We rent security and crowd equipment to airports, stations and event halls. We want a wheeled patrol robot that screens people for fever and reports over 5G; each unit goes to a new site, and to new hands, every few weeks.

1. Volume: 150 a year.
2. Screening: check up to ten people at once, up to 5 m away. It must be able to aim at faces 1.0 to 1.9 m above the floor, from 1 m outward, in any direction, while the robot itself stands still. It also records video all round.
3. Supply: 48 V, and eight hours of work at an average of 260 W. A full charge takes 4 hours at most. Our docks have two sprung contacts side by side, 76 mm apart and 350 mm above the floor, rated 15 A.
4. Room: it passes an 800 mm doorway, turns round in a 1.5 m aisle, and stays under 1.5 m high whatever it is doing.
5. Mass: 115 kg at most, for our tail lifts.
6. Ground: 1.3 m/s on the flat, ramps of 1 in 12, and lift sills of 15 mm.
7. Stopping: it stops by itself if it touches someone in front. A standing adult behind it can stop it with a button no higher than 1.1 m. Stopped or without power, it stays put on a ramp.
8. Recovery: with the main battery flat or taken out, one person can wheel it away, for up to 30 minutes.
9. Weather: indoors and out, in rain, from 0 to 40 °C.
10. Service: battery and computer are changed on site with hand tools, with the robot on its wheels.
11. Maker: an ordinary robot builder, with machining, sheet metal, welding, printing and electronics assembly in house, and outside suppliers for castings, mouldings, extrusions, gears, heat treatment and finishing.

## Design

**What the floor and the aisle ask**

I budget 90 kg, but adding up the pieces gives about 103 kg. I use the heavier figure, 1,000 N, until a first unit is weighed.

A 1 in 12 ramp pulls with 1,000 × 0.083 = 83 N. With 20 N of rolling drag the drives must give 103 N. The aisle decides the layout. Car steering on a 450 mm wheelbase with 35 degrees of lock sweeps a circle of more than 2.1 m. Two driven front wheels and two trailing casters turn about the middle of the drive axle. The farthest point is then the rear corner of the deck, 620 mm back and 278 mm out: a radius of 680 mm, or a 1.36 m circle.

Each drive wheel is a hub servo with a 20:1 gearbox, giving 24 Nm rated and 30 Nm peak. On 410 mm tyres the pair pushes 2 × 24 / 0.205 = 234 N. I estimate the centre of mass 149 mm behind the axle, which puts about 335 N on each drive tyre. To climb a 15 mm sill, that load acts on a 77 mm lever: 26 Nm, above rated but below peak. The casters follow. At 220 mm diameter they need 96 N each, 193 N together. Casters of 125 mm would need 282 N, more than the rated push.

Four wheels on a rigid frame would let a drive tyre go light on uneven ground. The casters therefore sit on a steel beam that rocks 4 degrees each way on a central pin. A sill under one caster needs only atan(15/450) = 1.9 degrees.

The servo's 20 mm axle lies on its flat in a milled aluminium block under an 8 mm steel cap with four M8 screws. The tyre's middle is 60 mm outside the block. A bump of 1 kN, three times the static load, gives 60 Nm. With an 11 mm cable bore the flatted section has a modulus of about 575 mm³, so it sees about 104 MPa.

**Getting the battery past the casters**

Eight hours at 260 W is 2,080 Wh. A 48 V, 50 Ah pack holds 2,400 Wh, so a shift uses 87 percent. The pack weighs 15 kg and should come out without lifting the robot. A broad flat pack in the belly cannot leave backward, because the casters sweep that space. I make it long and narrow, 540 × 114 × 114 mm, in a 120 mm square aluminium tube on the centreline. From swivel axis to tube wall is 165 mm and the caster wheel sweeps about 147 mm. Rocking the beam to its stop takes another 12 mm, which leaves 6 mm. The casters trail by only 35 mm, which brings the tyre under the fork's screws, so these are countersunk. Four screws free the door.

**A head that looks everywhere**

Ten people abreast at 5 m fill about 5 m, so the thermal lens must cover 53 degrees. Its 384 pixels then give 13 mm each, or 12 across a face. Fixed thermal cameras would need seven for a full circle, and could not follow a tall person close by. I use one thermal camera and one zoom camera in two pods on a pan and tilt head. The tilt axis is 1,190 mm up. A 1.9 m face at 1 m is then 35 degrees above level, and a 1.0 m face 11 degrees below. Travel is −45 to +90 degrees, and pan is endless through a slip ring.

Both axes have the same kind of drive: a NEMA 17 stepper, a 2:1 belt and a 40:1 worm. A planetary gearbox would need a brake to hold its aim. This worm's lead angle is atan(1.5/18) = 4.8 degrees, so it holds by itself while friction stays above 0.08; whether it creeps when shaken on the move has to be tested. Pan at 60 deg/s turns the motor at 800 rpm, where it keeps 0.14 Nm: 0.14 × 80 × 0.4 = 4.5 Nm, against the 3 Nm I rate it for. Tilt carries about 4 kg of pods. If they balance within 20 mm that is 0.8 Nm, against 2 Nm rated.

Rental hands will grab the head. The brakes let the robot slide at 244 N, so I size what stands above for a steady push of that much. On the pan axis 244 N acts 141 mm above the middle of two 6008 bearings 31 mm apart: 1.2 kN on the upper one, about a tenth of its static rating. At the mast's foot it gives 171 Nm and about 3 MPa in the tube. The 156 mm mast is sized by the camera ring on top, not by strength.

Four 100 degree cameras look out of that ring and overlap by 10 degrees at each seam. The lidar stands on its own post on the hood.

**Stopping it, and freeing it**

Each servo has a 25 Nm spring brake: 50 / 0.205 = 244 N, against 83 N on the ramp. A safety relay cuts off the supply of brakes, drive enables and contactors together, so the brakes fall in. A stop button also cuts the head's motors. One button is on the back of the camera ring at 960 mm, the other on the rear panel.

The bumper's contact edge is 700 mm long, as wide as the tyres span; one of 580 mm would leave 60 mm bare on each side. It is 25 mm deep. Lidar and ultrasonic sensors must first slow the robot to 0.15 m/s. It then uses 3 mm to switch, 7.5 mm in 50 ms of delay and 4.7 mm of braking: 15 mm.

A key switch puts both brakes on a standby battery of 0.8 Ah. They draw 0.8 A, so I expect about 50 minutes. The dock contacts stand 40 mm off the rear panel and the stop button 29 mm, so backing onto a dock cannot press it.

**What 150 a year allows**

The frame is 30 × 30 × 1.5 mm steel tube, sawn, drilled in jigs and welded. The shell is about 2 m² of 2 mm 5052 sheet, laser cut and folded: 11 kg. The same in steel would be 31 kg and break the mass limit.

Drive wheels are sand cast in A356 with 2 degrees of draft in the spoke windows, then turned. A solid blank for one would weigh 12.6 kg, most of it chips. The head's centre housing is also cast, because two bores cross inside 5 mm walls. Pods are sawn from an extrusion that already has the ribs and screw bosses. Shafts, bearing caps and round flanges are turned, and the camera and board carriers are printed.

**Wires, air and order of work**

Pod wires run through the hollow tilt shaft to a board in the head. From there the lines go on through the slip ring, the 26 mm bore of the spindle and the mast. Two filtered tail fans blow forward over the computer. To carry 200 W away at a 10 K rise they must move about 60 m³/h.

The welded frame takes tail floor, caster beam, tunnel, belly pan and axles first, then computer and electronics shelf. The shell comes down over them, followed by wheels, hood, mast and head. Rear cover and battery go last. For service, two screws and two plugs free the hood. It slides forward with its lidar. With the rear cover off as well, the computer is unplugged, freed of four screws and drawn out forward on its tray.

**Against the brief**

- Ten people at 5 m: missed as drawn. Fever is read at the inner corner of the eye, a few millimetres wide, and one pixel covers 13 mm. A finer sensor, or more cameras with longer lenses, must be chosen, then tested against a blackbody.
- Aiming: met. Travel covers the −11 to +35 degrees needed. Behind the robot the line to a 1.0 m face at 1 m passes over the 5G antennas at about 1,130 mm. Rods of 590 mm would cross it, with their tops at 1,152 mm; the low antennas end at 617 mm. Their 5G range has to be tested.
- Video all round: to be tested. The 5G antennas lie more than 45 degrees below the ring cameras' level, and a 4:3 picture 100 degrees wide ends at 42.
- Supply: met with a new, warm pack, at 87 percent. Cold and age can use up the rest, so its maker's curves must set when to replace it, or a larger pack. Charge: 50 / 15 = 3.3 h, with the final taper to be tested. For 4 h the docked robot may draw 15 − 50 / 4 = 2.5 A, or 120 W, so part of its 220 W must be switched off.
- Dock: met; the contact strips cover 340 to 366 mm.
- Room: met; about 700 mm wide, 1.36 m circle, 1.32 m high at the worst tilt. If it reverses inside a doorway, both casters can swing out at once, to 2 × (225 + 147) = 744 mm, with 28 mm free on each side. With 55 mm of trail the swivels would have to sit 20 mm farther out, and the casters would reach 824 mm. Whether the short trail lets them flutter at speed has to be tested.
- Mass: met at about 103 kg, though over my own budget. What is still to be added must stay within the other 115 − 103 = 12 kg.
- Speed: met, 1.5 m/s against 1.3. Ramp: met, 234 N against 103. Sill: peak torque is enough, with 4 Nm to spare, but the edge also asks for a grip of 77 / 190 = 0.41, to be tested on wet metal.
- Touch stop: missed. The edge covers the full width, but the sensors that slow the robot are not safety rated. The anti-tip rollers hang below the edge and only 306 − 268 = 38 mm behind its front, so they can hit a toe before the edge meets the shin. A laser scanner that is safety rated outdoors and in rain, on an added input of the safety relay, must stop the robot short of people; its place and field have to be worked out.
- Rear stop button: met, 960 mm up against 1,100. Holding on a ramp: met, 244 N against 83.
- Recovery: to be tested, 50 minutes expected. Pushing takes 20 N on the flat and 103 N up a ramp, plus the gearboxes' drag, which has to be measured.
- Rain and heat: to be tested.
- Service: met; four screws free the battery, ten the computer.
- Maker: met; only castings, mouldings, extrusions, gears and finishing go outside. Volume: three a week, for which the hours per unit have to be worked out.

Two hazards remain. A forward push of 1,000 × 0.149 / 1.2 = 124 N at the head lifts the casters, so two rollers on the bumper arms catch the robot, 243 mm ahead of the axle. They hang 30 mm off the floor, because the foot of a ramp takes up 20 mm and a sill 15 mm. The robot leans 7.4 degrees before they touch. Its centre of mass, which I estimate 400 mm up, is then still 341 mm behind them. Toppling it takes a steady 1,000 × 0.341 / 1.2 = 284 N, and the brakes slide first, at 244 N. A sudden shove has to be tested, and a push from the side has still to be worked out. The head has no slip clutch, so 100 N on a pod puts 19 Nm straight into the worm teeth, and 244 N puts 46 Nm there. Before release each worm wheel needs a clutch, or a sum that shows its teeth bear this.

The model below still lacks the laser scanner and a thermal view fine enough for fever, and both hold up its release, as do the worm teeth.

design.py (build123d, millimetres) builds the pieces and their assembly, and ends with product, the parts list, where each made piece names the folder of its shop programs. Its other words: bodies: what moves as one, the first standing still; joins: how the copies of a body hold; joints: a tree, each at 0 in the pose drawn; stops: copies that meet at the end of a range; couples: gears, screws, belts and cables; rolls: how it runs on the floor; order: each copy with the way it comes from, and how far; show: about six seconds of the product at work; along: threaded on before the wire is fixed; yearly: how many are made in a year; spec: the ratings, loads, sizes and flows of such a product; drives: what moves each axis; tools: tool points with their payload; harnesses: wires and cables with their ends, holds and runs, cut to length. Part 1 of 6:

FILE: design.py
"""5G patrol robot with fever screening: x forward, y to its left, z up, origin on the floor under the drive axle."""

import math
from collections import namedtuple
from functools import cache

from build123d import *


# ---------------------------------------------------------------- standard sizes
X, Y, Z = Vector(1, 0, 0), Vector(0, 1, 0), Vector(0, 0, 1)
FAR = 1000
SIDES = (1, -1)  # left, right
ON_FLOOR = (Align.CENTER, Align.CENTER, Align.MIN)
PITCH = {1.6: 0.35, 2: 0.4, 3: 0.5, 4: 0.7, 5: 0.8, 6: 1, 8: 1.25, 10: 1.5, 12: 1.75}
CLEAR = {1.6: 1.8, 2: 2.4, 3: 3.4, 4: 4.5, 5: 5.5, 6: 6.6, 8: 9, 10: 11, 12: 12.5}
SINK = {3: 6.72, 4: 8.96, 5: 11.2, 8: 17.92}  # ISO 10642 heads
CLINCH_HOLE, SMALL_CLINCH_HOLE = 6.4, 5.4  # M5 and M4 self-clinching nuts
PANEL_HOLE = 22.3  # IEC 60947-5-1 hole for 22 mm buttons
RIVET_NUT_D = 7  # M5 blind rivet nut
TIGHT = 0.01  # M7 seat of a bearing's outer ring
FLOATING = 0.02  # G7 seat, in which an outer ring slides

# ---------------------------------------------------------------- running gear
TYRE_D, TYRE_W, TRACK, TREAD_BLOCKS = 410, 100, 600, 48
AXLE_Z = TYRE_D / 2
RIM_D, BEAD_D, RIM_W, BED_W = 280, 253.2, 76, 63.5  # ETRTO MT 2.50 x 10
SPOKES, SPOKE_Z, HUB_Z, HUB_D = 8, (19, 33), 9, 104
SPOKE_DRAFT = 2
RIM_WALL, WELL_D, WELL_W = 5, 235, (19, 29)  # the well that lets a bead over the flange
LUG_PCD, PILOT_D, HUB_CAP_D = 86, 40, 58
AXLE_D, AXLE_FLATS = 20, 16
AXLE_BLOCK, AXLE_THREAD = (80, 50, 32.5), 12
AXLE_BLOCK_Y, AXLE_CAP_T = 215, 8
CASTER_D, CASTER_W, CASTER_X, CASTER_Y, TRAIL = 220, 65, -415, 225, 35  # both casters may swing out in a doorway
FORK_L, FORK_W, FORK_T, CROWN_T, FORK_TOP = 80, 84, 4, 8, 234
FORK_NECK = 46  # so narrow that the fork swivels inside the flank with the beam on its stop
SWIVEL_H, CASTER_PLATE, CASTER_HOLES = 24, (115, 100, 5), (85, 72)  # standard caster plate
PAD_T, BEAM, BEAM_L, ROCK = 4, 40, 560, 4
PIVOT_Z = FORK_TOP + SWIVEL_H + PAD_T + BEAM / 2
PIVOT_D, SLEEVE_D, SLEEVE_L, CLEVIS_W = 16, 28, 48, 60

# ---------------------------------------------------------------- frame
TUBE, TUBE_R = 30, 3
TUBE_WALL = {TUBE: 1.5, BEAM: 2}
RAIL_Y, LOW_Z, MID_Z, TOP_Z, BEARER_Z = 225, 165, 345, 473, (198, 241)
LOW_RAIL, MID_RAIL, TOP_RAIL = (-225, 200), (-560, -225), (-560, 75)
POST_X = (60, -210)
INNER_W = 2 * RAIL_Y - TUBE
PAN_Z, PAN_T, PAN_FRONT = 100, 2, 108
PLATE_T, FLOOR_T = 3, 1.5
BAY_Z, FLOOR_Z = PAN_Z + PAN_T, MID_Z - TUBE / 2 - FLOOR_T
TRAY_Z, SHELF_Z = BEARER_Z[0] + TUBE / 2 + PLATE_T, MID_Z + TUBE / 2 + PLATE_T
TUNNEL, TUNNEL_WALL, TUNNEL_R, TUNNEL_X = 120, 2, 0.5, (-538, 7.5)  # it passes between the circles that the casters sweep
BATTERY, BATTERY_PAD, BATTERY_GLIDE = (540, 114, 114), (100, 100, 8), (500, 50, 1.2)
COMPUTER, COMPUTER_X, ISOLATOR_H = (210, 385, 195), -80, 12

# ---------------------------------------------------------------- body
SHEET = 2
EDGE_BREAK = 0.5  # brushed onto every cut edge of deck, hood, panels, covers, bumper and sun shields before they are folded, and not drawn
DECK_Z, DECK_Y, DECK_REAR, DECK_CORNER, SKIRT = 490, 308, -620, 30, 28
SLOPE_X, SLOPE, WING_L = 92, 40, 104
NOSE_X, NOSE_Y, NOSE_BOTTOM = 244, 244, 198
NOSE_TOP = DECK_Z - (NOSE_X - SLOPE_X) * math.tan(math.radians(SLOPE))
HOOD_SEAM = 1  # on each side of the crease, where the hood parts from the deck
LIP_X, LIP_Z, HOOD_SEAL = 77, (470, DECK_Z - SHEET - 2), (12, 600, 3)  # the sponge is squeezed to 2
LIP_RIB_Z, LIP_RIB_ANGLE = 466, 70  # the fold of the lip's rib, which leaves the torch room against the slope
LIP_RIB_Y, LIP_RIB_H = NOSE_Y - 3 * SHEET, (42, 18)  # its ends, and its depth under the pedestal and at the ends
HOOD_FLANGE, HOOD_SCREW = 25, (229, 197)
FLANK_Y, FLANK_X, RECESS_X, REAR_X, FLANK_BOTTOM = 302, (-535, -305), -255, -610, 248
REAR_PANEL_Y = 200
ROOF_Z, EAVE_Z, CREASE_Y, SEAM_X, SEAM = 562, 543, 228, -162, 2
PROW_X, PROW_SWEEP, PROW_LEAN, PROW_R = 82, 21.5, 24, 180
COVER_SCREW_Z = 507
PEDESTAL_X, PEDESTAL_W = 230, 118
LIDAR_X, LIDAR_D, LIDAR_Z, LIDAR_H, POST_D, POST_FOOT_D = 165, 106, 677, 108, 90, 114
BUMPER_X, BUMPER_Z, BUMPER_L = (257, 281), (104, 155), 686
ROLLER_X, ROLLER_Z, ROLLER, ROLLER_SLEEVE_D, ROLLER_CHEEK_T = 243, 55, (50, 28), 12, 4  # 30 off the floor, for sills and the feet of ramps
HATCH, HATCH_AT = (160, 82), (-412, 409)
LAMP_Y, LAMP_Z, LAMP_THREAD = 178, 260, 44
SONAR_GAP, SONAR_SCREWS, FLANK_SONAR = 26, 54, (-357, 329)
BEACON, BEACON_AT, BEACON_PAD = (112, 156), (-516, 140), 4
ANTENNA_AT, ANTENNA_D, ANTENNA_H = (-351, 155), 70, 55  # so low that the ring cameras look over them
DOME_X, WHIP_X, ROUTER_X = -398, -480, -258

# ---------------------------------------------------------------- mast and head
MAST_X, MAST_D, MAST_WALL, MAST_FOOT_T, MAST_PCD, CABLE_BORE = -65, 156, 4, 8, 130, 60
COLLAR_D, COLLAR_TOP = 163, 617
MAST_SEAL_D, MAST_SEAL_BORE, MAST_SEAL_T = COLLAR_D + 5, MAST_D - 3.2, 8
RING_D, RING_BORE, RING_Z, RING_SOCKET = 164, 146, (858, 990), 30
MAST_SPIGOT, MAST_SEAT, COLLAR_BORE = 154.5, 149.5, 159  # turned ends and a loose collar take up the extrusion's tolerance
MAST_STOP_Z = 960
PORTS, PORT_D, PORT_Z, PORT_GLASS_D = 8, 38, 912, 25
HEAD_PLATE, HEAD_PLATE_T, HEAD_SCREWS = 166, 10, 136
BASE_D, BASE_BORE, BASE_Z = 156, 138, (RING_Z[1] + 2 * HEAD_PLATE_T, 1060)
TILT_Z, TILT_RANGE = 1190, (-45, 90)
BARREL_D, BARREL_Y, NECK_D, BAND_D, BAND_Z, CAST_WALL = 156, 80, 154, 166, (1061, 1080), 5
NECK_BLEND = 2.5
CAP_BORE, CAP_PCD, CAP_Y, CAP_T = 138, 147, 85, 11
TABLE_D, TABLE_Z, SPINDLE_TOP = 150, 1072, 1103
PAN_BEARING_Z = (1026, 1057)  # 6008 bearings
MODULE, WHEEL_TEETH, WORM_D, FACE, BACKLASH = 1.5, 40, 18, 10, 0.08
WORM_V = (MODULE * WHEEL_TEETH + WORM_D) / 2
WORM_W, MOTOR_W, EAR = 20, 60.7, (20, 28)  # centres for a 130 mm GT2 belt
PULLEY_TEETH = (16, 32)
INDEX_R, STOP_R = 25.5, 23.5
TILT_BEARING, TILT_SEAL, END_FLOAT = (25, 47, 12), (24, 35), 0.2  # 6005 bearing and DIN 3760 lip seal
POD_Y, POD_W, POD_H, POD_WALL, POD_X, POD_RIB = 141, 96, 112, 2.5, (-106, 70), 50
GASKET_T, GASKET_GAP = 1, 0.8
RIB_T, RIB_W = 6, (44, 22)  # a pod's rib under the hub's flange, and under the shield's screws
SHIELD_CREASE, SHIELD_KINK, SHIELD_R = 24, 22, 54.5
BEZEL_T, MASK_T, MASK_RIM, WINDOW_D, POD_CAP_T = 12, 3, 5.5, 50, 6
WIPER_Z = -41

# ---------------------------------------------------------------- features that many pieces share
Bore = namedtuple("Bore", "at along d depth tap sink")


def plain(spots, along, d, depth, sink=0):
    """Drilled holes that start at the spots."""
    return [Bore(Vector(at), Vector(along), d, depth, 0, sink) for at in spots]


def tapped(spots, along, d, depth):
    """Metric coarse threads of that depth, drilled three pitches deeper."""
    return [Bore(Vector(at), Vector(along), d, depth + 3 * PITCH[d], depth, 0) for at in spots]


def grid(xs, ys, zs):
    return [(x, y, z) for x in xs for y in ys for z in zs]


def pair(gap, middle=0):
    return (middle + gap / 2, middle - gap / 2)


def polar(radius, angle, z=0):
    return Vector(radius * math.cos(math.radians(angle)), radius * math.sin(math.radians(angle)), z)


def bolt_circle(d, count, z, start=0):
    return [polar(d / 2, start + 360 * k / count, z) for k in range(count)]


def radial(kind, d, count, z, start, *sizes):
    """Holes of one kind that point at the z axis."""
    return [hole for at in bolt_circle(d, count, z, start) for hole in kind([at], Vector(-at.X, -at.Y).normalized(), *sizes)]


def facing(at, way, x_dir=None):
    """A place whose z axis points that way."""
    return Plane(origin=at, x_dir=x_dir, z_dir=way).location


def moved(place, holes):
    turn = Location((0, 0, 0), place.orientation)
    return [h._replace(at=(place * Pos(h.at)).position, along=(turn * Pos(h.along)).position) for h in holes]


def drill(holes):
    """Cuts the holes in the part being built; a thread is plain, at its major diameter."""
    tools = []
    for h in holes:
        core = (h.d - PITCH[h.d] if h.tap else h.d) / 2
        mouth = [(h.d / 2, -1), (h.d / 2, h.tap), (core, h.tap)] if h.tap else [(h.sink / 2, -1), (h.sink / 2, 0), (core, h.sink / 2 - core)] if h.sink else [(core, -1)]
        outline = Wire.make_polygon([(r, 0, z) for r, z in [(0, -1), *mouth, (core, h.depth), (0, h.depth + 0.6 * core)]])
        tools.append(facing(h.at, h.along) * Solid.revolve(Face(outline), 360, Axis.Z))
    add(tools, mode=Mode.SUBTRACT)


def outline(points, plane=Plane.XY):
    """A sketch through the points; a third number rounds that corner."""
    corners = [p[:2] for p in points]
    clockwise = sum(a[0] * b[1] - a[1] * b[0] for a, b in zip(corners, corners[1:] + corners[:1])) < 0
    with BuildSketch(plane) as sketch:
        Polygon(*(corners[::-1] if clockwise else corners), align=None)
        for x, y, radius in (p for p in points if len(p) == 3):
            fillet(sketch.vertices().sort_by_distance((x, y, 0))[0], radius)
    return sketch.sketch


def oblong(length, width, radius=0, spots=((0, 0),), plane=Plane.XY):
    """Rectangles at the spots, with round corners or fully round ends."""
    with BuildSketch(plane) as sketch:
        with Locations(*[tuple(s)[:2] for s in spots]):
            if 2 * radius >= min(length, width):
                SlotOverall(max(length, width), min(length, width), rotation=0 if length > width else 90)
            elif radius:
                RectangleRounded(length, width, radius)
            else:
                Rectangle(length, width)
    return sketch.sketch


def discs(d, spots=((0, 0),), plane=Plane.XY):
    with BuildSketch(plane) as sketch:
        with Locations(*[tuple(s)[:2] for s in spots]):
            Circle(d / 2)
    return sketch.sketch


def hexagon(flats, z=0):
    with BuildSketch(level(z)) as sketch:
        RegularPolygon(flats / 2, 6, major_radius=False)
    return sketch.sketch


def level(z):
    return Plane.XY.offset(z)


def strip(path, t, radius, plane=Plane.XY):
    """The section of a folded sheet: the metal lies left of the path, and each corner is a bend of that inner radius."""
    points = [Vector(p) for p in path]
    ways = [(b - a).normalized() for a, b in zip(points, points[1:])]
    near, far = [], []
    for p, before, after in zip(points, ways[:1] + ways, ways + ways[-1:]):
        q = p + Z.cross(before + after) * (t / (1 + before.dot(after)))
        turn = before.cross(after).Z
        radii = ((), ()) if abs(turn) < 1e-9 else ((radius + t,), (radius,)) if turn > 0 else ((radius,), (radius + t,))
        near.append((p.X, p.Y, *radii[0]))
        far.append((q.X, q.Y, *radii[1]))
    return outline(near + far[::-1], plane)


def flange(a, b, up, leg, t, mitres=(0, 0)):
    """Folds a flange square from the edge a to b of a sheet's outer face, away from up; the sheet lies left of that edge."""
    a, b = Vector(a), Vector(b)
    along, length = (b - a).normalized(), (b - a).length
    revolve(outline([(0, 0), (length, 0), (length, -t), (0, -t)], Plane(a, along, along.cross(up))), Axis(a - up * 2 * t, along), 90)
    face = Plane(a + along.cross(up) * t, along, along.cross(up))
    extrude(outline([(0, -2 * t), (length, -2 * t), (length - mitres[1], -leg), (mitres[0], -leg)], face), t)


def spin(profile, mode=Mode.ADD):
    """Revolves (radius, z) points about the z axis."""
    revolve(outline(profile, Plane.XZ), Axis.Z, mode=mode)


def stepped(outside, inside=(), edge=0.5):
    """The profile of a turned piece from its (diameter, from, to) steps; every outer corner has a lead-in chamfer."""
    bore = [(d / 2, z) for d, *span in inside for z in span] or [(0, outside[0][1]), (0, outside[-1][2])]
    ring = [Vector(d / 2, z) for d, *span in outside for z in span] + [Vector(p) for p in bore[::-1]]
    profile = []
    for before, p, after in zip(ring[-1:] + ring, ring, ring[1:] + ring[:1]):
        if edge and p.X and (p - before).cross(after - p).Z > 0 and min((p - before).length, (after - p).length) > 2 * edge:
            profile += [p + (q - p).normalized() * edge for q in (before, after)]
        else:
            profile.append(p)
    return [(p.X, p.Y) for p in profile]


def far_behind(sketch):
    return Pos(sketch.faces()[0].normal_at() * -FAR) * sketch


def cut(sketch, depth=None):
    """Takes the sketch out of the part being built, to a depth or right through."""
    extrude(sketch if depth else far_behind(sketch), depth or 2 * FAR, mode=Mode.SUBTRACT)


def keep(sketch):
    extrude(far_behind(sketch), 2 * FAR, mode=Mode.INTERSECT)


def block(xs, ys, zs, mode=Mode.ADD):
    with Locations((min(xs), min(ys), min(zs))):
        Box(abs(xs[1] - xs[0]), abs(ys[1] - ys[0]), abs(zs[1] - zs[0]), align=Align.MIN, mode=mode)


def turned(profile, holes=()):
    with BuildPart() as piece:
        spin(profile)
        if holes:
            drill(holes)
    return piece.part


def sleeve(d, bore, length):
    return turned(stepped([(d, 0, length)], [(bore, 0, length)], 0))


def square_tube(span, holes=(), size=TUBE):
    """Steel tube along x."""
    with BuildPart() as tube:
        extrude(oblong(size, size, TUBE_R, plane=Plane.YZ.offset(span[0])), span[1] - span[0])
        cut(oblong(size - 2 * TUBE_WALL[size], size - 2 * TUBE_WALL[size], TUBE_R - TUBE_WALL[size], plane=Plane.YZ))
        if holes:
            drill(holes)
    return tube.part


# ---------------------------------------------------------------- frame
PAN_SCREW_X, ARM_BOLT_X, MARKER_X = (-170, -60, 100), (125, 172), (158, 188)
DECK_SCREW_X, SHELF_SCREW_X, TRAY_SCREW_Y = (-530, -350, -120), (-500, -270), pair(340)
FLOOR_SCREW_X, YOKE_SCREW_X = (-470, -345, -245), -522
BULKHEAD_Z = (205, 305)
BLOCK_BOLT_X, CRUSH_SLEEVE_D = pair(60), 14
LOW_RAIL_HOLES = plain(grid(BLOCK_BOLT_X + ARM_BOLT_X, [0], [TUBE / 2]), -Z, CRUSH_SLEEVE_D + 0.2, TUBE + 1) + plain(grid(PAN_SCREW_X, [-TUBE / 2], [0]), Y, RIVET_NUT_D, 4) + plain(grid(MARKER_X, [TUBE / 2], [0]), -Y, RIVET_NUT_D, 4)
TOP_RAIL_HOLES = plain(grid(DECK_SCREW_X, [0], [TUBE / 2]), -Z, RIVET_NUT_D, 4)
MID_RAIL_HOLES = plain(grid(SHELF_SCREW_X, [0], [TUBE / 2]), -Z, RIVET_NUT_D, 4) + plain(grid((*FLOOR_SCREW_X, YOKE_SCREW_X), [0], [-TUBE / 2]), Z, RIVET_NUT_D, 4)
CROSS_HOLES = plain(grid(TRAY_SCREW_Y, [0], [TUBE / 2]), -Z, RIVET_NUT_D, 4)
CROSS_SPAN, POST_SPAN, REAR_POST_SPAN = (-INNER_W / 2, INNER_W / 2), (0, TOP_Z - LOW_Z - TUBE), (0, TOP_Z - MID_Z - TUBE)
POST_HOLES = plain([(z - LOW_Z - TUBE / 2, 0, TUBE / 2) for z in BULKHEAD_Z], -Z, RIVET_NUT_D, 4)
REAR_POST_HOLES = plain([(30, 0, TUBE / 2)], -Z, 4, 4)  # weld vent
MAST_PLATE_T = 8
MAST_PLATE_HOLES = tapped(bolt_circle(MAST_PCD, 6, 0, 30), -Z, 6, MAST_PLATE_T + 3)


def make_lower_rail():
    return square_tube(LOW_RAIL, LOW_RAIL_HOLES)


def make_top_rail():
    return square_tube(TOP_RAIL, TOP_RAIL_HOLES)


def make_middle_rail():
    return square_tube(MID_RAIL, MID_RAIL_HOLES)


def make_cross_member():
    return square_tube(CROSS_SPAN, CROSS_HOLES)


def make_post():
    return square_tube(POST_SPAN, POST_HOLES)


def make_rear_post():
    return square_tube(REAR_POST_SPAN, REAR_POST_HOLES)


def make_crush_sleeve():
    """Welded through a tube wherever a bolt clamps it."""
    return sleeve(CRUSH_SLEEVE_D, CLEAR[8], TUBE)


def make_mast_plate():
    with BuildPart() as plate:
        extrude(oblong(164, INNER_W), -MAST_PLATE_T)
        cut(discs(CABLE_BORE + 10))
        cut(oblong(90, 85, 20, [(0, y) for y in pair(280)]))
        drill(MAST_PLATE_HOLES)
    return plate.part


SPEAKER_AT = (LOW_RAIL[1] - PAN_T, 0, 150)
SPEAKER_SCREWS, SPEAKER_SLOT = pair(312), (286, 40, 12)
TUNNEL_Z = BAY_Z + TUNNEL / 2
TUNNEL_SCREWS = grid([TUNNEL_X[1] + 17], pair(80), [BAY_Z])
TRAP_SCREWS = [(y, z) for y in pair(144) for z in (120, 215)]
DOOR_W, DOOR_DEPTH, DOOR_FLANGE = 80, 65, 82
DOOR_SEAL_T, DOOR_X, DOOR_Z = 2, TUNNEL_X[0] - 1.4, (BAY_Z + 2 * SHEET, FLOOR_Z - 3)
BATTERY_PLUG_Y = -14
TRIM_W, TRIM_LIP = 8, 1.5
LEAD_HOLES, LEAD_HOLE_D = [(x, BATTERY_PLUG_Y) for x in (-588, -561)], 20
DATA_HOLE, DATA_HOLE_D = (-548, -31), 12


def make_belly_pan():
    """Carries the wheel drivers and contactors; its front wall shows under the nose, with the slot that the speaker talks through."""
    x0, x1, y = LOW_RAIL[0] + 2 * PAN_T, LOW_RAIL[1] - 2 * PAN_T, INNER_W / 2 - 2 * PAN_T
    relief = 3
    with BuildPart() as pan:
        block((x0, x1), (-y, y), (PAN_Z, BAY_Z))
        flange((x1, y - relief, PAN_Z), (x1, relief - y, PAN_Z), -Z, PAN_FRONT, PAN_T)
        for s in SIDES:
            flange(*((x0, s * (TUNNEL / 2 + 1), PAN_Z), (x0, s * (y - relief), PAN_Z))[::s], -Z, 25, PAN_T)
            flange(*((x0 + relief, s * y, PAN_Z), (x1 - relief, s * y, PAN_Z))[::s], -Z, 78, PAN_T)
        front = Plane.YZ.offset(x1)
        cut(oblong(*SPEAKER_SLOT, [(0, SPEAKER_AT[2])], front), 10)
        cut(discs(CLEAR[4], [(y, SPEAKER_AT[2]) for y in SPEAKER_SCREWS], front), 10)
        cut(discs(CLEAR[5], [(x, LOW_Z) for x in PAN_SCREW_X], Plane.XZ))
        cut(discs(CLINCH_HOLE, TUNNEL_SCREWS))
        cut(discs(SMALL_CLINCH_HOLE, unit_screws(BAY_Z)))
    return pan.part


def tunnel_notch():
    return [(TUNNEL / 2, BAY_Z), (TUNNEL / 2, BAY_Z + TUNNEL)]


def both_sides(half):
    return half + [(-y, *rest) for y, *rest in half[::-1]]


def make_bulkhead():
    """Stands astride the battery tunnel and keeps the casters' spray off the computer."""
    wide, sill = RAIL_Y + TUBE / 2, LOW_Z - TUBE / 2
    with BuildPart() as wall:
        extrude(outline(both_sides([(wide, FLOOR_Z), (wide, sill), (INNER_W / 2, sill), (INNER_W / 2, BAY_Z), *tunnel_notch()]), Plane.YZ), -SHEET)
        cut(discs(CLEAR[5], [(s * RAIL_Y, z) for s in SIDES for z in BULKHEAD_Z], Plane.YZ))
    return wall.part


def make_battery_tunnel():
    """The pack slides in from the tail, with the robot on its wheels."""
    with BuildPart() as tunnel:
        extrude(oblong(TUNNEL, TUNNEL, TUNNEL_R, plane=Plane.YZ.offset(TUNNEL_X[0])), TUNNEL_X[1] - TUNNEL_X[0])
        cut(oblong(TUNNEL - 2 * TUNNEL_WALL, TUNNEL - 2 * TUNNEL_WALL, plane=Plane.YZ))
    return tunnel.part


def make_tunnel_end():
    """Stops the pack in a collision, and its foot leads the shock into the belly pan."""
    x = TUNNEL_X[1]
    with BuildPart() as end:
        extrude(strip([(x, BAY_Z + TUNNEL), (x, BAY_Z), (x + 26, BAY_Z)], PLATE_T, PLATE_T, Plane.XZ), TUNNEL / 2, both=True)
        cut(discs(CLEAR[5], TUNNEL_SCREWS))
    return end.part


def make_tunnel_yoke():
    """Hangs the tunnel's mouth from the middle rails."""
    x, wide = TUNNEL_X[0], RAIL_Y + TUBE / 2
    with BuildPart() as yoke:
        extrude(strip([(x + 26, FLOOR_Z), (x, FLOOR_Z), (x, BAY_Z)], PLATE_T, PLATE_T, Plane.XZ), wide, both=True)
        keep(outline(both_sides([(wide, FLOOR_Z), (wide, FLOOR_Z - 22), (DOOR_FLANGE, FLOOR_Z - 62, 20), (DOOR_FLANGE, BAY_Z, 5), *tunnel_notch()]), Plane.YZ))
        cut(discs(CLINCH_HOLE, TRAP_SCREWS, Plane.YZ))
        cut(discs(CLEAR[5], [(YOKE_SCREW_X, y) for y in pair(2 * RAIL_Y)]))
    return yoke.part


def make_battery_door():
    """Its flanges press the pack against the pad; its hollow covers plugs, leads and handle, and drains at the foot."""
    x, back, side, (low, top) = DOOR_X, DOOR_X - DOOR_DEPTH, DOOR_W / 2, DOOR_Z
    with BuildPart() as door:
        extrude(strip([(x, -DOOR_FLANGE), (x, -side), (back, -side), (back, side), (x, side), (x, DOOR_FLANGE)], SHEET, SHEET, level(low)), top - low)
        flange((back - SHEET, side - 3, low), (back - SHEET, 3 - side, low), -X, DOOR_DEPTH + 1, SHEET)
        cut(discs(CLEAR[5], TRAP_SCREWS, Plane.YZ))
    return door.part


def make_door_seal():
    """It lies under both flanges of the battery door, and runs round its top edge."""
    side, back, (low, top) = DOOR_W / 2, DOOR_X - DOOR_DEPTH, DOOR_Z
    with BuildPart() as seal:
        extrude(strip([(DOOR_X, -side), (back, -side), (back, side), (DOOR_X, side)], SHEET, SHEET, level(top)), 4.5)
        for s in SIDES:
            block((DOOR_X, DOOR_X + DOOR_SEAL_T), (s * side, s * DOOR_FLANGE), (low, top + 4.5))
        block((REAR_X, REAR_X + SHEET + TRIM_W), pair(2 * DOOR_W), (FLOOR_Z - TRIM_LIP, MID_Z), Mode.SUBTRACT)
        cut(discs(CLEAR[5], TRAP_SCREWS, Plane.YZ))
    return seal.part


def make_pad(size):
    with BuildPart() as pad:
        Box(*size, align=ON_FLOOR)
    return pad.part


def tail_plan(inset, z):
    """The room inside the tail's walls and its side sonars."""
    y, sonar = FLANK_Y - SHEET, [FLANK_SONAR[0] + dx for dx in pair(38)]
    half = [(0, NOSE_Y - SHEET), (RECESS_X - 1, NOSE_Y - SHEET), (FLANK_X[1] - 1, y), (sonar[0], y), (sonar[0], y - 18), (sonar[1], y - 18), (sonar[1], y),
            (FLANK_X[0] + 0.8, y), (REAR_X + SHEET, FLANK_Y - FLANK_X[0] + REAR_X - 0.8)]
    with BuildSketch(level(z)) as plan:
        add(outline(half + [(x, -y) for x, y in half[::-1]]))
        offset(amount=-inset, kind=Kind.INTERSECTION)
        with Locations((MID_RAIL[1] + FAR / 2, 0)):
            Rectangle(FAR, FAR, mode=Mode.SUBTRACT)
    return plan.sketch


def make_tail_floor():
    """Shuts the electronics off from the casters, so that the fans' air goes forward over the computer and out under the nose."""
    with BuildPart() as floor:
        extrude(tail_plan(3, FLOOR_Z), FLOOR_T)
        cut(oblong(CLEVIS_W + 2, 92, 1, [(CASTER_X, 0)]))
        cut(discs(21, [(CASTER_X, y) for y in TRAY_SCREW_Y]))
        cut(discs(LEAD_HOLE_D, LEAD_HOLES))
        cut(discs(DATA_HOLE_D, [DATA_HOLE]))
        cut(discs(CLEAR[5], grid((*FLOOR_SCREW_X, YOKE_SCREW_X), pair(2 * RAIL_Y), [0])))
    return floor.part


def make_floor_seal():
    with BuildPart() as seal:
        extrude(tail_plan(-0.5, FLOOR_Z - TRIM_LIP), FLOOR_T + 2 * TRIM_LIP)
        cut(tail_plan(3, FLOOR_Z), FLOOR_T)
        cut(tail_plan(TRIM_W, 0))
    return seal.part


# ---------------------------------------------------------------- bumper
ARM_SPAN = (105, BUMPER_X[1] - SHEET)
ARM_HOLES = plain(grid(ARM_BOLT_X, [0], [TUBE / 2]), -Z, CRUSH_SLEEVE_D + 0.2, TUBE + 1)
EDGE_Z, EDGE_SCREW_Y, EDGE_LEAD_Y = 134, (-320, -107, 107, 320), -180


def make_bumper_arm():
    return square_tube(ARM_SPAN, ARM_HOLES)


def make_bumper_carrier():
    (x0, x1), (z0, z1) = BUMPER_X, BUMPER_Z
    with BuildPart() as carrier:
        extrude(strip([(x0, z0), (x1, z0), (x1, z1), (x0, z1)], SHEET, SHEET, Plane.XZ), BUMPER_L / 2, both=True)
        cut(discs(CLEAR[5], [(y, EDGE_Z) for y in EDGE_SCREW_Y], Plane.YZ))
    return carrier.part


def make_roller_cheek():
    """Two of them, welded to the sides of a bumper arm, carry an anti-tip roller."""
    top = LOW_Z - TUBE / 2 - 4 - ROLLER_Z
    with BuildPart() as cheek:
        extrude(outline([(-12, -12, 8), (12, -12, 8), (12, top), (-12, top)], Plane.XZ), ROLLER_CHEEK_T / 2, both=True)
        cut(discs(CLEAR[8], plane=Plane.XZ))
    return cheek.part


def make_roller_sleeve():
    """Clamped between the cheeks, so that the roller stays free."""
    return sleeve(ROLLER_SLEEVE_D, CLEAR[8], TUBE)


def make_safety_edge():
    with BuildPart() as edge:
        extrude(outline([(0, -15), (25, -14, 9), (25, 14, 9), (0, 15)], Plane.XZ), BUMPER_L / 2 + 7, both=True)
        drill(UNIT_THREADS["Safety edge"])
        extrude(discs(9, [(15, EDGE_LEAD_Y)]), 18)
    return edge.part


# ---------------------------------------------------------------- drive wheels: z points outward from the tyre's middle
CLAMP_SCREWS = grid(pair(34), pair(28), [AXLE_BLOCK[2]])
AXLE_BLOCK_TOP_HOLES = tapped(CLAMP_SCREWS, -Z, 8, 19)
AXLE_BLOCK_FOOT_HOLES = tapped(grid(BLOCK_BOLT_X, [RAIL_Y - AXLE_BLOCK_Y], [0]), Z, 8, 18)
AXLE_SLOT, AXLE_SEAT = AXLE_D + 0.1, AXLE_Z - AXLE_FLATS / 2 - LOW_Z - TUBE / 2
AXLE_NUT_Z = AXLE_BLOCK_Y - AXLE_BLOCK[1] / 2 - TRACK / 2
AXLE_END = AXLE_NUT_Z - AXLE_THREAD
LUGS = bolt_circle(LUG_PCD, 4, SPOKE_Z[0], 0)
WHEEL_HOLES = plain(LUGS, -Z, CLEAR[8], 12)
VALVE_HOLE = radial(plain, WELL_D, 1, 0, 11, 8.3, RIM_WALL + 2)  # ETRTO 8.3 mm valve hole
RIM_IN, WELL_IN = BEAD_D / 2 - RIM_WALL, WELL_D / 2 - RIM_WALL
SEAT_L, SEAT_TAPER = 12.5, 5


def bead_seat(run):
    return (BEAD_D / 2 - run * math.tan(math.radians(SEAT_TAPER)), BED_W / 2 - run)


def other_half(points):
    return [(r, -z, *rest) for r, z, *rest in points[::-1]]


# From the well outward: its sloping wall, the safety hump, the tapered bead seat and the rounded flange
HALF_BED = [(WELL_D / 2, WELL_W[0] / 2, 2.5), (BEAD_D / 2 + 0.6, WELL_W[1] / 2, 2.5), (*bead_seat(SEAT_L), 2.5), (*bead_seat(0), 2.5), (RIM_D / 2, BED_W / 2, 4.5)]
TYRE_BED = other_half(HALF_BED) + HALF_BED
RIM_BORE = [(RIM_IN + 2, -RIM_W / 2), (RIM_IN, 2 - RIM_W / 2), (RIM_IN, -WELL_W[1] / 2 - 4), (WELL_IN, -WELL_W[0] / 2 - 3)]
RIM_DISH = [(RIM_D / 2 - 9, RIM_W / 2), (RIM_IN, SPOKE_Z[1] + 2), (RIM_IN, SPOKE_Z[1])]
RIM_LIP = [(RIM_D / 2, RIM_W / 2 - 1), (RIM_D / 2 - 1, RIM_W / 2)]
WHEEL_PROFILE = [
    (PILOT_D / 2, HUB_Z + 1), (PILOT_D / 2 + 1, HUB_Z), (HUB_D / 2, HUB_Z), (HUB_D / 2, SPOKE_Z[0]), (WELL_IN, SPOKE_Z[0]), *RIM_BORE[::-1],
    *other_half(RIM_LIP), *TYRE_BED, *RIM_LIP, *RIM_DISH, (PILOT_D / 2, SPOKE_Z[1]),
]


def make_axle_block():
    """The motor axle lies on one flat in its slot, and the cap clamps the other; shoulder and nut hold it endwise."""
    with BuildPart() as seat:
        Box(*AXLE_BLOCK, align=ON_FLOOR)
        cut(oblong(AXLE_SLOT, 60, plane=level(AXLE_SEAT)), 30)
        drill(AXLE_BLOCK_TOP_HOLES + AXLE_BLOCK_FOOT_HOLES)
    return seat.part


def make_axle_cap():
    with BuildPart() as cap:
        extrude(oblong(60, AXLE_BLOCK[1], 4), AXLE_CAP_T)
        cut(discs(CLEAR[8], CLAMP_SCREWS))
    return cap.part


def make_motor_stator():
    """Hollow axle with two flats and a threaded end, stator, brake and encoder of the hub servo."""
    with BuildPart() as stator:
        spin(stepped([(AXLE_D, AXLE_END, -38), (160, -38, -9), (AXLE_D, -9, 3)], edge=0))
        cut(oblong(30, 6, spots=[(0, y) for y in pair(AXLE_FLATS + 6)], plane=level(AXLE_END)), AXLE_THREAD + AXLE_BLOCK[1])
        cut(discs(11, plane=level(AXLE_END)), 3)
    return stator.part


def make_motor_shell():
    with BuildPart() as shell:
        spin([(10.05, -46), (34, -46), (37, -43), (95, -43, 4), (95, -3, 4), (60, 3), (56, HUB_Z), (PILOT_D / 2 - 0.05, HUB_Z), (PILOT_D / 2 - 0.05, HUB_Z + 8), (0, HUB_Z + 8),
              (0, 3.1), (10.05, 3.1), (10.05, -8.9), (81, -8.9), (81, -38.1), (10.05, -38.1)])
        cut(discs(8, LUGS, level(HUB_Z)), -14)
    return shell.part


def spoke_window(z):
    """The opening between two swept spokes, which widens outward by the draft."""
    shrink = (SPOKE_Z[1] - z) * math.tan(math.radians(SPOKE_DRAFT))
    inner, middle, outer = 31 + shrink, 88, RIM_IN - 1 - shrink
    spot = lambda radius, angle, way: polar(radius, angle + way * math.degrees(shrink / radius))
    with BuildSketch(level(z)) as window:
        with BuildLine():
            ThreePointArc(spot(inner, -18, 1), spot(middle, -14, 1), spot(outer, -4, 1))
            ThreePointArc(spot(outer, -4, 1), spot(outer, 14, 0), spot(outer, 31, -1))
            ThreePointArc(spot(outer, 31, -1), spot(middle, 25.5, -1), spot(inner, 14, -1))
            Line(spot(inner, 14, -1), spot(inner, -18, 1))
        make_face()
        fillet(window.vertices(), 4)
    return window.sketch


def cut_spokes(low, high):
    window = loft([spoke_window(low), spoke_window(high)], mode=Mode.PRIVATE)
    with PolarLocations(0, SPOKES):
        add(window, mode=Mode.SUBTRACT)


def make_wheel():
    with BuildPart() as wheel:
        spin(WHEEL_PROFILE)
        cut_spokes(SPOKE_Z[0], SPOKE_Z[1] + 1)
        drill(WHEEL_HOLES + VALVE_HOLE)
    return wheel.part


def make_tyre_valve():
    """Its angled stem points out between two spokes."""
    seat = -RIM_WALL - 0.16
    with BuildPart() as valve:
        spin(stepped([(9, -19, seat - 3), (12, seat - 3, seat), (8, seat, 6)], edge=0))
        extrude(discs(7.7, [(0, -14)], Plane.YZ), 30)
    return valve.part


HUB_CAP_PROFILE = [(0, -8), (PILOT_D / 2 - 0.6, -8), (PILOT_D / 2 + 0.04, -6.5), (PILOT_D / 2 + 0.04, 0), (HUB_CAP_D / 2, 0), (HUB_CAP_D / 2, 9), (HUB_CAP_D / 2 - 3, 12), (0, 12)]


def make_hub_cap():
    return turned(HUB_CAP_PROFILE)


def make_tyre():
    """Ribbed, with slanted sipes in the shoulders and staggered notches along the crown."""
    r, w, lip = TYRE_D / 2, TYRE_W / 2, RIM_D / 2
    outside = [bead_seat(9), (*bead_seat(0), 3), (lip + 0.5, BED_W / 2), (lip + 3, w - 9), (163, w + 1.5, 36), (r, w - 8, 36)]
    room = [(r - 11, w - 14, 24), (165, w - 7, 24)]
    with BuildPart() as tyre:
        spin(outside + other_half(outside) + other_half(room) + room)
        for z, depth in ((-33, 9), (-20, 4), (-7, 3), (7, 3), (20, 4), (33, 9)):
            spin([(r - depth, z - 1.5), (r + 1, z - 1.5), (r + 1, z + 1.5), (r - depth, z + 1.5)], Mode.SUBTRACT)
        for s in SIDES:
            with PolarLocations(r, TREAD_BLOCKS, s * 90 / TREAD_BLOCKS):
                with Locations(Location((0, 0, s * 6), (s * 30, 0, 0)), Location((-2.6, 8, s * 26.5), (0, s * -20, 0)) * Rot(s * -25, 0, 0)):
                    Box(5, 2.5, 13, mode=Mode.SUBTRACT)
    return tyre.part


# ---------------------------------------------------------------- casters on their rocking beam
CASTER_BOLTS = grid(pair(CASTER_HOLES[0]), pair(CASTER_HOLES[1]), [0])
FORK_SCREWS = grid(pair(40), pair(40), [0])
CLEVIS_T, CLEVIS_H = 4, MID_Z - TUBE / 2 - PIVOT_Z
CLEVIS_HOLES = plain([(CLEVIS_W / 2, 0, 0)], -X, PIVOT_D, CLEVIS_T + 2)
BEAM_SPAN, BEAM_HOLES = (-BEAM_L / 2, BEAM_L / 2), plain([(0, BEAM / 2, 0)], -Y, SLEEVE_D, BEAM + 1)
PIVOT_SLEEVE_PROFILE = stepped([(SLEEVE_D - 0.2, -SLEEVE_L / 2, SLEEVE_L / 2)], [(20, -SLEEVE_L / 2, SLEEVE_L / 2)])
PIVOT_BUSH_PROFILE = stepped([(20.06, -15, 0), (27, 0, 1.5)], [(PIVOT_D + 0.04, -15, 1.5)], 0.4)  # pressing it in closes the bore to size
PIVOT_SHOULDER, PIVOT_THREAD = CLEVIS_W - 0.2, (CLEVIS_W + 3, CLEVIS_W + 20)
PIVOT_PIN_PROFILE = stepped([(24, -5, 0), (PIVOT_D - 0.06, 0, PIVOT_SHOULDER), (9.5, PIVOT_SHOULDER, PIVOT_THREAD[0]), (12, *PIVOT_THREAD)], edge=1)
CASTER_HUB_W = 60


def make_clevis_cheek():
    x = CLEVIS_W / 2
    with BuildPart() as clevis:
        extrude(strip([(x, -20), (x, CLEVIS_H), (1, CLEVIS_H)], CLEVIS_T, CLEVIS_T, Plane.XZ), 45, both=True)
        keep(outline([(45, CLEVIS_H), (-45, CLEVIS_H), (-45, 18), (-18, -20, 10), (18, -20, 10), (45, 18)], Plane.YZ))
        drill(CLEVIS_HOLES)
    return clevis.part


def make_caster_beam():
    return square_tube(BEAM_SPAN, BEAM_HOLES, BEAM)


def make_pivot_sleeve():
    return turned(PIVOT_SLEEVE_PROFILE)


def make_pivot_bush():
    return turned(PIVOT_BUSH_PROFILE)


def make_pivot_pin():
    return turned(PIVOT_PIN_PROFILE)


def make_caster_pad():
    with BuildPart() as pad:
        extrude(oblong(*CASTER_PLATE[:2], 10), PAD_T)
        cut(discs(CLEAR[10], CASTER_BOLTS))
    return pad.part


def make_swivel_plate():
    top = SWIVEL_H - CASTER_PLATE[2]
    with BuildPart() as plate:
        extrude(oblong(*CASTER_PLATE[:2], 10, plane=level(top)), CASTER_PLATE[2])
        spin([(0, 1), (19, 1), (19, 4.95), (14, 4.95), (14, 13.05), (42, 13.05), (38, top), (0, top)])
        cut(discs(CLEAR[10], CASTER_BOLTS))
    return plate.part


def make_swivel_ring():
    with BuildPart() as ring:
        spin(stepped([(84, 0, 13)], [(38.1, 0, 5), (28.1, 5, 13)]))
        cut(discs(8, FORK_SCREWS), 11)
    return ring.part


def make_fork_crown():
    x, y = FORK_L / 2, FORK_W / 2 - FORK_T
    with BuildPart() as crown:
        extrude(outline(both_sides([(FORK_NECK / 2, -y), (x, 14 - y), (x, y - 14), (FORK_NECK / 2, y)])), -CROWN_T)
        drill(plain([(sx, sy, -CROWN_T) for sx, sy, _ in FORK_SCREWS], Z, CLEAR[8], CROWN_T + 1, SINK[8]))
    return crown.part


def make_fork_leg():
    x, neck, axle = FORK_L / 2, FORK_NECK / 2, CASTER_D / 2 - FORK_TOP
    with BuildPart() as leg:
        extrude(outline([(neck, -CROWN_T), (neck, 0), (-neck, 0), (-neck, -CROWN_T), (-x, -26, 10), (-TRAIL - 24, axle - 12, 14), (-TRAIL + 8, axle - 24, 14), (x, -26, 10)], Plane.XZ), FORK_T / 2, both=True)
        cut(discs(CLEAR[12], [(-TRAIL, axle)], Plane.XZ))
    return leg.part


def make_caster_rim():
    w = CASTER_HUB_W / 2
    half = [(13, w - 10), (16 - TIGHT / 2, w - 10), (16 - TIGHT / 2, w), (20, w), (22, 6), (42, 4), (50, 22), (60, 26), (61, 23), (53, 20)]
    with BuildPart() as rim:
        spin(half + [(r, -z) for r, z in half[::-1]])
        extrude(discs(10, bolt_circle(66, 4, 0, 45)), 9, both=True)
    return rim.part


def make_caster_tyre():
    r, w = CASTER_D / 2, CASTER_W / 2
    half = [(53, 14), (53, 20), (61, 23), (80, w + 1.5, 25), (r, w - 5, 15)]
    room = [(r - 9, 20, 8), (80, w - 6, 15)]
    with BuildPart() as tyre:
        spin(half + other_half(half) + other_half(room) + room)
        with PolarLocations(r - 2, 30):
            with Locations(Location((0, 0, 20), (0, -35, 0)), Location((0, 0, -20), (0, 35, 0))):
                Box(10, 6, 26, mode=Mode.SUBTRACT)
    return tyre.part


SPACER = (16, 12.2)
INNER_SPACER_L, OUTER_SPACER_L = CASTER_HUB_W - 20, FORK_W / 2 - FORK_T - CASTER_HUB_W / 2
INNER_SPACER_PROFILE, OUTER_SPACER_PROFILE = (stepped([(SPACER[0], 0, length)], [(SPACER[1], 0, length)], 0.3) for length in (INNER_SPACER_L, OUTER_SPACER_L))


def make_inner_spacer():
    return turned(INNER_SPACER_PROFILE)


def make_outer_spacer():
    return turned(OUTER_SPACER_PROFILE)


def make_beam_stop():
    return turned([(0, -10), (2.5, -10), (2.5, 0), (10, 0), (10, 15.5, 3), (0, 15.5)])


# ---------------------------------------------------------------- body shell, about the robot's origin
SLOPE_PLANE = Plane((SLOPE_X, 0, DECK_Z), X.rotate(Axis.Y, SLOPE), Z.rotate(Axis.Y, SLOPE))
UNDER_DECK = DECK_Z - SHEET
NOSE_SONAR_ROWS, SONAR_ROWS = (-12, 34), pair(28)
# Each fitting's place: on the outer face of its panel, z pointing out.
LAMP_AT = [facing((NOSE_X, s * LAMP_Y, LAMP_Z), X, Y) for s in SIDES]
NOSE_SONAR_AT = [facing((NOSE_X, s * 113, 250), X, Y) for s in SIDES]
SONAR_AT = [facing((FLANK_SONAR[0], s * FLANK_Y, FLANK_SONAR[1]), Y * s, Z) for s in SIDES] + [facing((REAR_X, s * 150, 353), -X, Y * -s) for s in SIDES]
DISPLAY_AT = facing((-447, -FLANK_Y, 412), -Y, X)
HATCH_PLACE = facing((HATCH_AT[0], FLANK_Y, HATCH_AT[1]), Y, -X)
FAN_AT = [facing((REAR_X, s * 150, 416), -X, Z) for s in SIDES]
STOP_AT, RESET_AT, RELEASE_AT = (facing((REAR_X, y, z), -X, Z) for y, z in ((-68, 425), (68, 440), (68, 402)))
DISCONNECT_AT = facing((REAR_X, 0, 412), -X, Z)
CONTACTS_AT, CONTACTS_H, CONTACTS_NECK = facing((REAR_X, 0, 353), -X, Z), 38, (0, 30)  # they reach a dock or wall before any button does
GRIP, GRIP_AT = (110, 32, 16), [(s * 130, 285) for s in SIDES]
FAN_SCREWS, DISCONNECT_SCREWS, CONTACT_SCREWS = grid(pair(71.5), pair(71.5), [0]), grid([0], pair(44), [0]), grid([0], pair(130), [0])
LOCK_SPOT, HINGE_GAP = (46, 11), 6
DECK_LEAD_HOLES = [(33, y) for y in (-14, -42)]  # under the front cover
HINGE_SPOT = (-HATCH[0] / 2 - HINGE_GAP / 2, 0, -0.5)


def pierce(place, *sketches):
    """Cuts the sketches through the panel at a fitting's place."""
    for sketch in sketches:
        cut(place * Pos(0, 0, 1) * sketch, -2 * SHEET)


def sonar_screws(rows):
    return grid(pair(SONAR_SCREWS), rows, [0])


def sonar_holes(rows):
    return discs(21, [(x, 0) for x in pair(SONAR_GAP)]), discs(CLEAR[3], sonar_screws(rows))


def service_opening(rim=0):
    return oblong(410 + 2 * rim, 404 + 2 * rim, 20 + rim, [(-385, 0)], level(DECK_Z))


def make_rain_dam():
    """Rain that passes the covers' seam runs off the deck outside it."""
    with BuildPart() as dam:
        extrude(service_opening(6), 8)
        cut(service_opening())
    return dam.part


DECK_FLAT = DECK_Y - 2 * SHEET
SKIRT_MITRE = (SKIRT - 2 * SHEET) * math.tan(math.radians(SLOPE / 2))


def under_slope(depth, z):
    """The point at a height that lies so deep under the slope's outer face."""
    return (SLOPE_X + (DECK_Z - z) / math.tan(math.radians(SLOPE)) - depth / math.sin(math.radians(SLOPE)), z)


def make_deck():
    """It ends at the crease, and has a skirt folded down along its sides and back."""
    y, rear, corner = DECK_FLAT, DECK_REAR + 2 * SHEET, DECK_CORNER - 2
    with BuildPart() as deck:
        block((rear, SLOPE_X - HOOD_SEAM), (-y, y), (UNDER_DECK, DECK_Z))
        for s in SIDES:
            cut(outline([(rear, s * (y - corner)), (rear + corner, s * y), (rear, s * y)]))
            skirts = [((SLOPE_X - 2, s * y, DECK_Z), (rear + corner + 0.5, s * y, DECK_Z), (SKIRT_MITRE, 0)),
                      ((rear + corner - 0.4, s * (y - 0.4), DECK_Z), (rear + 0.4, s * (y - corner + 0.4), DECK_Z), (0, 0))]
            for a, b, mitres in skirts:
                flange(*(a, b)[::s], Z, SKIRT, SHEET, mitres[::s])
        flange((rear, y - corner - 0.5, DECK_Z), (rear, corner + 0.5 - y, DECK_Z), Z, SKIRT, SHEET)
        cut(service_opening())
        cut(discs(MAST_D + 4, [(MAST_X, 0)]))
        cut(discs(CLEAR[5], grid(DECK_SCREW_X, pair(2 * RAIL_Y), [0])))
        cut(discs(LEAD_HOLE_D, DECK_LEAD_HOLES))
    return deck.part

def make_hood():
    """Slope and nose in one blank. With two screws out it slides off forward, and opens the way to drivers, contactors and computer."""
    y, foot, inside = DECK_FLAT, NOSE_BOTTOM + 2 * SHEET, NOSE_Y - SHEET - 0.5
    on_slope = lambda run, across=0: SLOPE_PLANE.from_local_coords((run, across))
    with BuildPart() as hood:
        extrude(strip([(NOSE_X, foot), (NOSE_X, NOSE_TOP), (on_slope(HOOD_SEAM).X, on_slope(HOOD_SEAM).Z)], SHEET, SHEET, Plane.XZ), y, both=True)
        for s in SIDES:
            cut(outline([(WING_L, s * y), (WING_L + 48, s * NOSE_Y, 40), (500, s * NOSE_Y), (500, s * 320), (WING_L, s * 320)], SLOPE_PLANE))
            flange(*(on_slope(WING_L, s * y), on_slope(2, s * y))[::s], SLOPE_PLANE.z_dir, SKIRT, SHEET, (28, SKIRT_MITRE)[::s])
        flange((NOSE_X, -inside, foot), (NOSE_X, inside, foot), X, HOOD_FLANGE, SHEET)
        cut(discs(CLEAR[5] + 1, [(HOOD_SCREW[0], s * HOOD_SCREW[1]) for s in SIDES], level(NOSE_BOTTOM)), SHEET)
        pierce(SLOPE_PLANE.location, discs(CABLE_BORE, [(85, 0)]))
        for lamp, sonar in zip(LAMP_AT, NOSE_SONAR_AT):
            pierce(lamp, discs(LAMP_THREAD + 0.5))
            pierce(sonar, *sonar_holes(NOSE_SONAR_ROWS))
    return hood.part


def make_hood_lip():
    """Holds the hood's top edge under the deck, and leads what rain passes the seam out beyond both side panels.
    Between them it folds down into a rib that carries the lidar; it is stitch welded to the hood along seam and fold."""
    (x, z), (deep, shallow), down = under_slope(SHEET, LIP_RIB_Z), LIP_RIB_H, X.rotate(Axis.Y, SLOPE + LIP_RIB_ANGLE)
    end = (DECK_Z - LIP_Z[0] - SHEET * math.cos(math.radians(SLOPE))) / math.sin(math.radians(SLOPE))
    with BuildPart() as lip:
        extrude(strip([(x + deep * down.X, z + deep * down.Z), (x, z), under_slope(SHEET, LIP_Z[1]), (LIP_X, LIP_Z[1])], SHEET, SHEET, Plane.XZ), HOOD_SEAL[1] / 2, both=True)
        for s in SIDES:
            y = s * LIP_RIB_Y
            cut(outline([(s * PEDESTAL_W / 2, deep), (y, shallow, 5), (y, 3 * SHEET), (s * FAR, 3 * SHEET), (s * FAR, deep)], Plane((x, 0, z), Y, Y.cross(down))))
            cut(outline([(end, y), (FAR, y), (FAR, s * FAR), (end, s * FAR)], SLOPE_PLANE))
    return lip.part


def make_hood_bracket():
    """Welded inside a side panel, about the seat of a hood screw."""
    wall = NOSE_Y - SHEET - HOOD_SCREW[1]
    with BuildPart() as bracket:
        extrude(strip([(-10, 0), (wall, 0), (wall, 26)], PLATE_T, PLATE_T, Plane.YZ), 10, both=True)
        cut(discs(CLINCH_HOLE))
    return bracket.part


@cache
def side_wall():
    """The left wall with its wheel recess, louvre and notches for the axle, the marker lamp and the hood's lip."""
    chamfer_end = FLANK_Y - (FLANK_X[0] - REAR_X)
    plan = [(NOSE_X - SHEET, NOSE_Y), (RECESS_X, NOSE_Y), (FLANK_X[1], FLANK_Y), (FLANK_X[0], FLANK_Y), (REAR_X, chamfer_end), (REAR_X, REAR_PANEL_Y)]
    brow = UNDER_DECK - (NOSE_X - SHEET - under_slope(SHEET, UNDER_DECK)[0]) * math.tan(math.radians(SLOPE))
    low, high = (z - SHEET for z in LIP_Z)
    lip_seat = [(LIP_X - 1, UNDER_DECK), (LIP_X - 1, high), (*under_slope(2 * SHEET, high), SHEET), under_slope(2 * SHEET, low), under_slope(SHEET, low)]
    sill, step, arch = LOW_Z - TUBE / 2, 210, 230  # the lower edge rises over the caster
    with BuildPart() as wall:
        extrude(strip(plan, SHEET, 2 * SHEET), DECK_Z)
        keep(outline([(REAR_X - 1, UNDER_DECK), *lip_seat, (NOSE_X - SHEET, brow, SHEET), (NOSE_X - SHEET, 160), (229, sill), (174, 225), (146, 225), (146, sill),
                      (14, sill), (14, AXLE_Z + 14, 10), (-14, AXLE_Z + 14, 10), (-14, sill), (-225, sill), (-240, step), (FLANK_X[1] - 5, step), (FLANK_X[1] - 5, arch),
                      (-335, FLANK_BOTTOM), (REAR_X - 1, FLANK_BOTTOM)], Plane.XZ))
        run = Vector(FLANK_X[1] - RECESS_X, FLANK_Y - NOSE_Y)
        slant = Plane((RECESS_X, NOSE_Y), run, run.cross(Z))
        cut(outline([(20, step - 1), (20, step), (run.length - 6, arch), (run.length + 15, arch), (run.length + 15, step - 1)], slant.offset(-12)), 24)
        cut(oblong(92, 4, 2, [(-194, 378 + 9 * k) for k in range(8)], Plane.XZ))
        pierce(SONAR_AT[0], *sonar_holes(SONAR_ROWS))
    return wall.part


def make_left_panel():
    with BuildPart() as panel:
        add(side_wall())
        pierce(HATCH_PLACE, oblong(HATCH[0] + HINGE_GAP + 1, HATCH[1] + 2, 2, [(0.5 - HINGE_GAP / 2, 0)]))
    return panel.part


def make_right_panel():
    with BuildPart() as panel:
        mirror(side_wall(), Plane.XZ)
        pierce(DISPLAY_AT, oblong(70.4, 38.4))
    return panel.part


def make_rear_panel():
    with BuildPart() as panel:
        block((REAR_X, REAR_X + SHEET), pair(2 * REAR_PANEL_Y), (FLANK_BOTTOM, UNDER_DECK))
        for fan, sonar in zip(FAN_AT, SONAR_AT[2:]):
            pierce(fan, discs(CLEAR[4], FAN_SCREWS), *[oblong(5, 2 * round(math.sqrt(38**2 - x**2)), 2.5, [(x, 0)]) for x in range(-32, 33, 8)])
            pierce(sonar, *sonar_holes(SONAR_ROWS))
        for place, d in ((STOP_AT, PANEL_HOLE), (RELEASE_AT, PANEL_HOLE), (RESET_AT, 16.3)):
            pierce(place, discs(d))
        pierce(DISCONNECT_AT, discs(33), discs(CLEAR[4], DISCONNECT_SCREWS))
        pierce(CONTACTS_AT, oblong(20, 52, 4, [CONTACTS_NECK]), discs(CLEAR[4], CONTACT_SCREWS))
        cut(oblong(*GRIP, GRIP_AT, Plane.YZ))
    return panel.part


def make_hatch():
    with BuildPart() as hatch:
        extrude(oblong(*HATCH, 2), -SHEET)
        cut(discs(16.3, [LOCK_SPOT]))
    return hatch.part


def make_hatch_stop():
    with BuildPart() as stop:
        extrude(oblong(20, 60, 3), -SHEET)
    return stop.part


def make_hinge_leaf(fixed):
    """A weld-on hinge about y; the fixed leaf carries the pin and the outer knuckles."""
    way = -1 if fixed else 1
    with BuildPart() as leaf:
        block((way * 3, way * 16), pair(76), (-3.5, -1.5))
        for y0, y1 in ((-38, -15.1), (15.1, 38)) if fixed else ((-15, 15),):
            extrude(discs(5.4, plane=Plane.XZ.offset(-y1)), y1 - y0)
            block((0, way * 4), (y0, y1), (-2.7, -1.5))
        extrude(discs(2.5 if fixed else 2.6, plane=Plane.XZ), 38, both=True, mode=Mode.ADD if fixed else Mode.SUBTRACT)
    return leaf.part


def make_lock_body():
    return turned(stepped([(16, -12, 0), (22, 0, 3)], [(11.1, -12, 3)]))


def make_lock_barrel():
    with BuildPart() as barrel:
        spin(stepped([(11, -12.1, 3.05), (14, 3.05, 4)], edge=0))
        extrude(oblong(7, 7), -14)
        cut(oblong(1.5, 7, plane=level(4)), -6)
        cut(discs(4, plane=level(-14)), 8)
    return barrel.part


def make_lock_cam():
    """A cranked cam, whose tip lies behind the wall above the hatch."""
    reach = HATCH[1] / 2 - LOCK_SPOT[1] + 8
    with BuildPart() as cam:
        extrude(outline([(-8, -12.1), (15, -12.1), (24, -2.5), (reach, -2.5), (reach, -4.5), (25, -4.5), (16, -14.1), (-8, -14.1)], Plane.YZ), 7, both=True)
        cut(oblong(7.1, 7.1))
    return cam.part
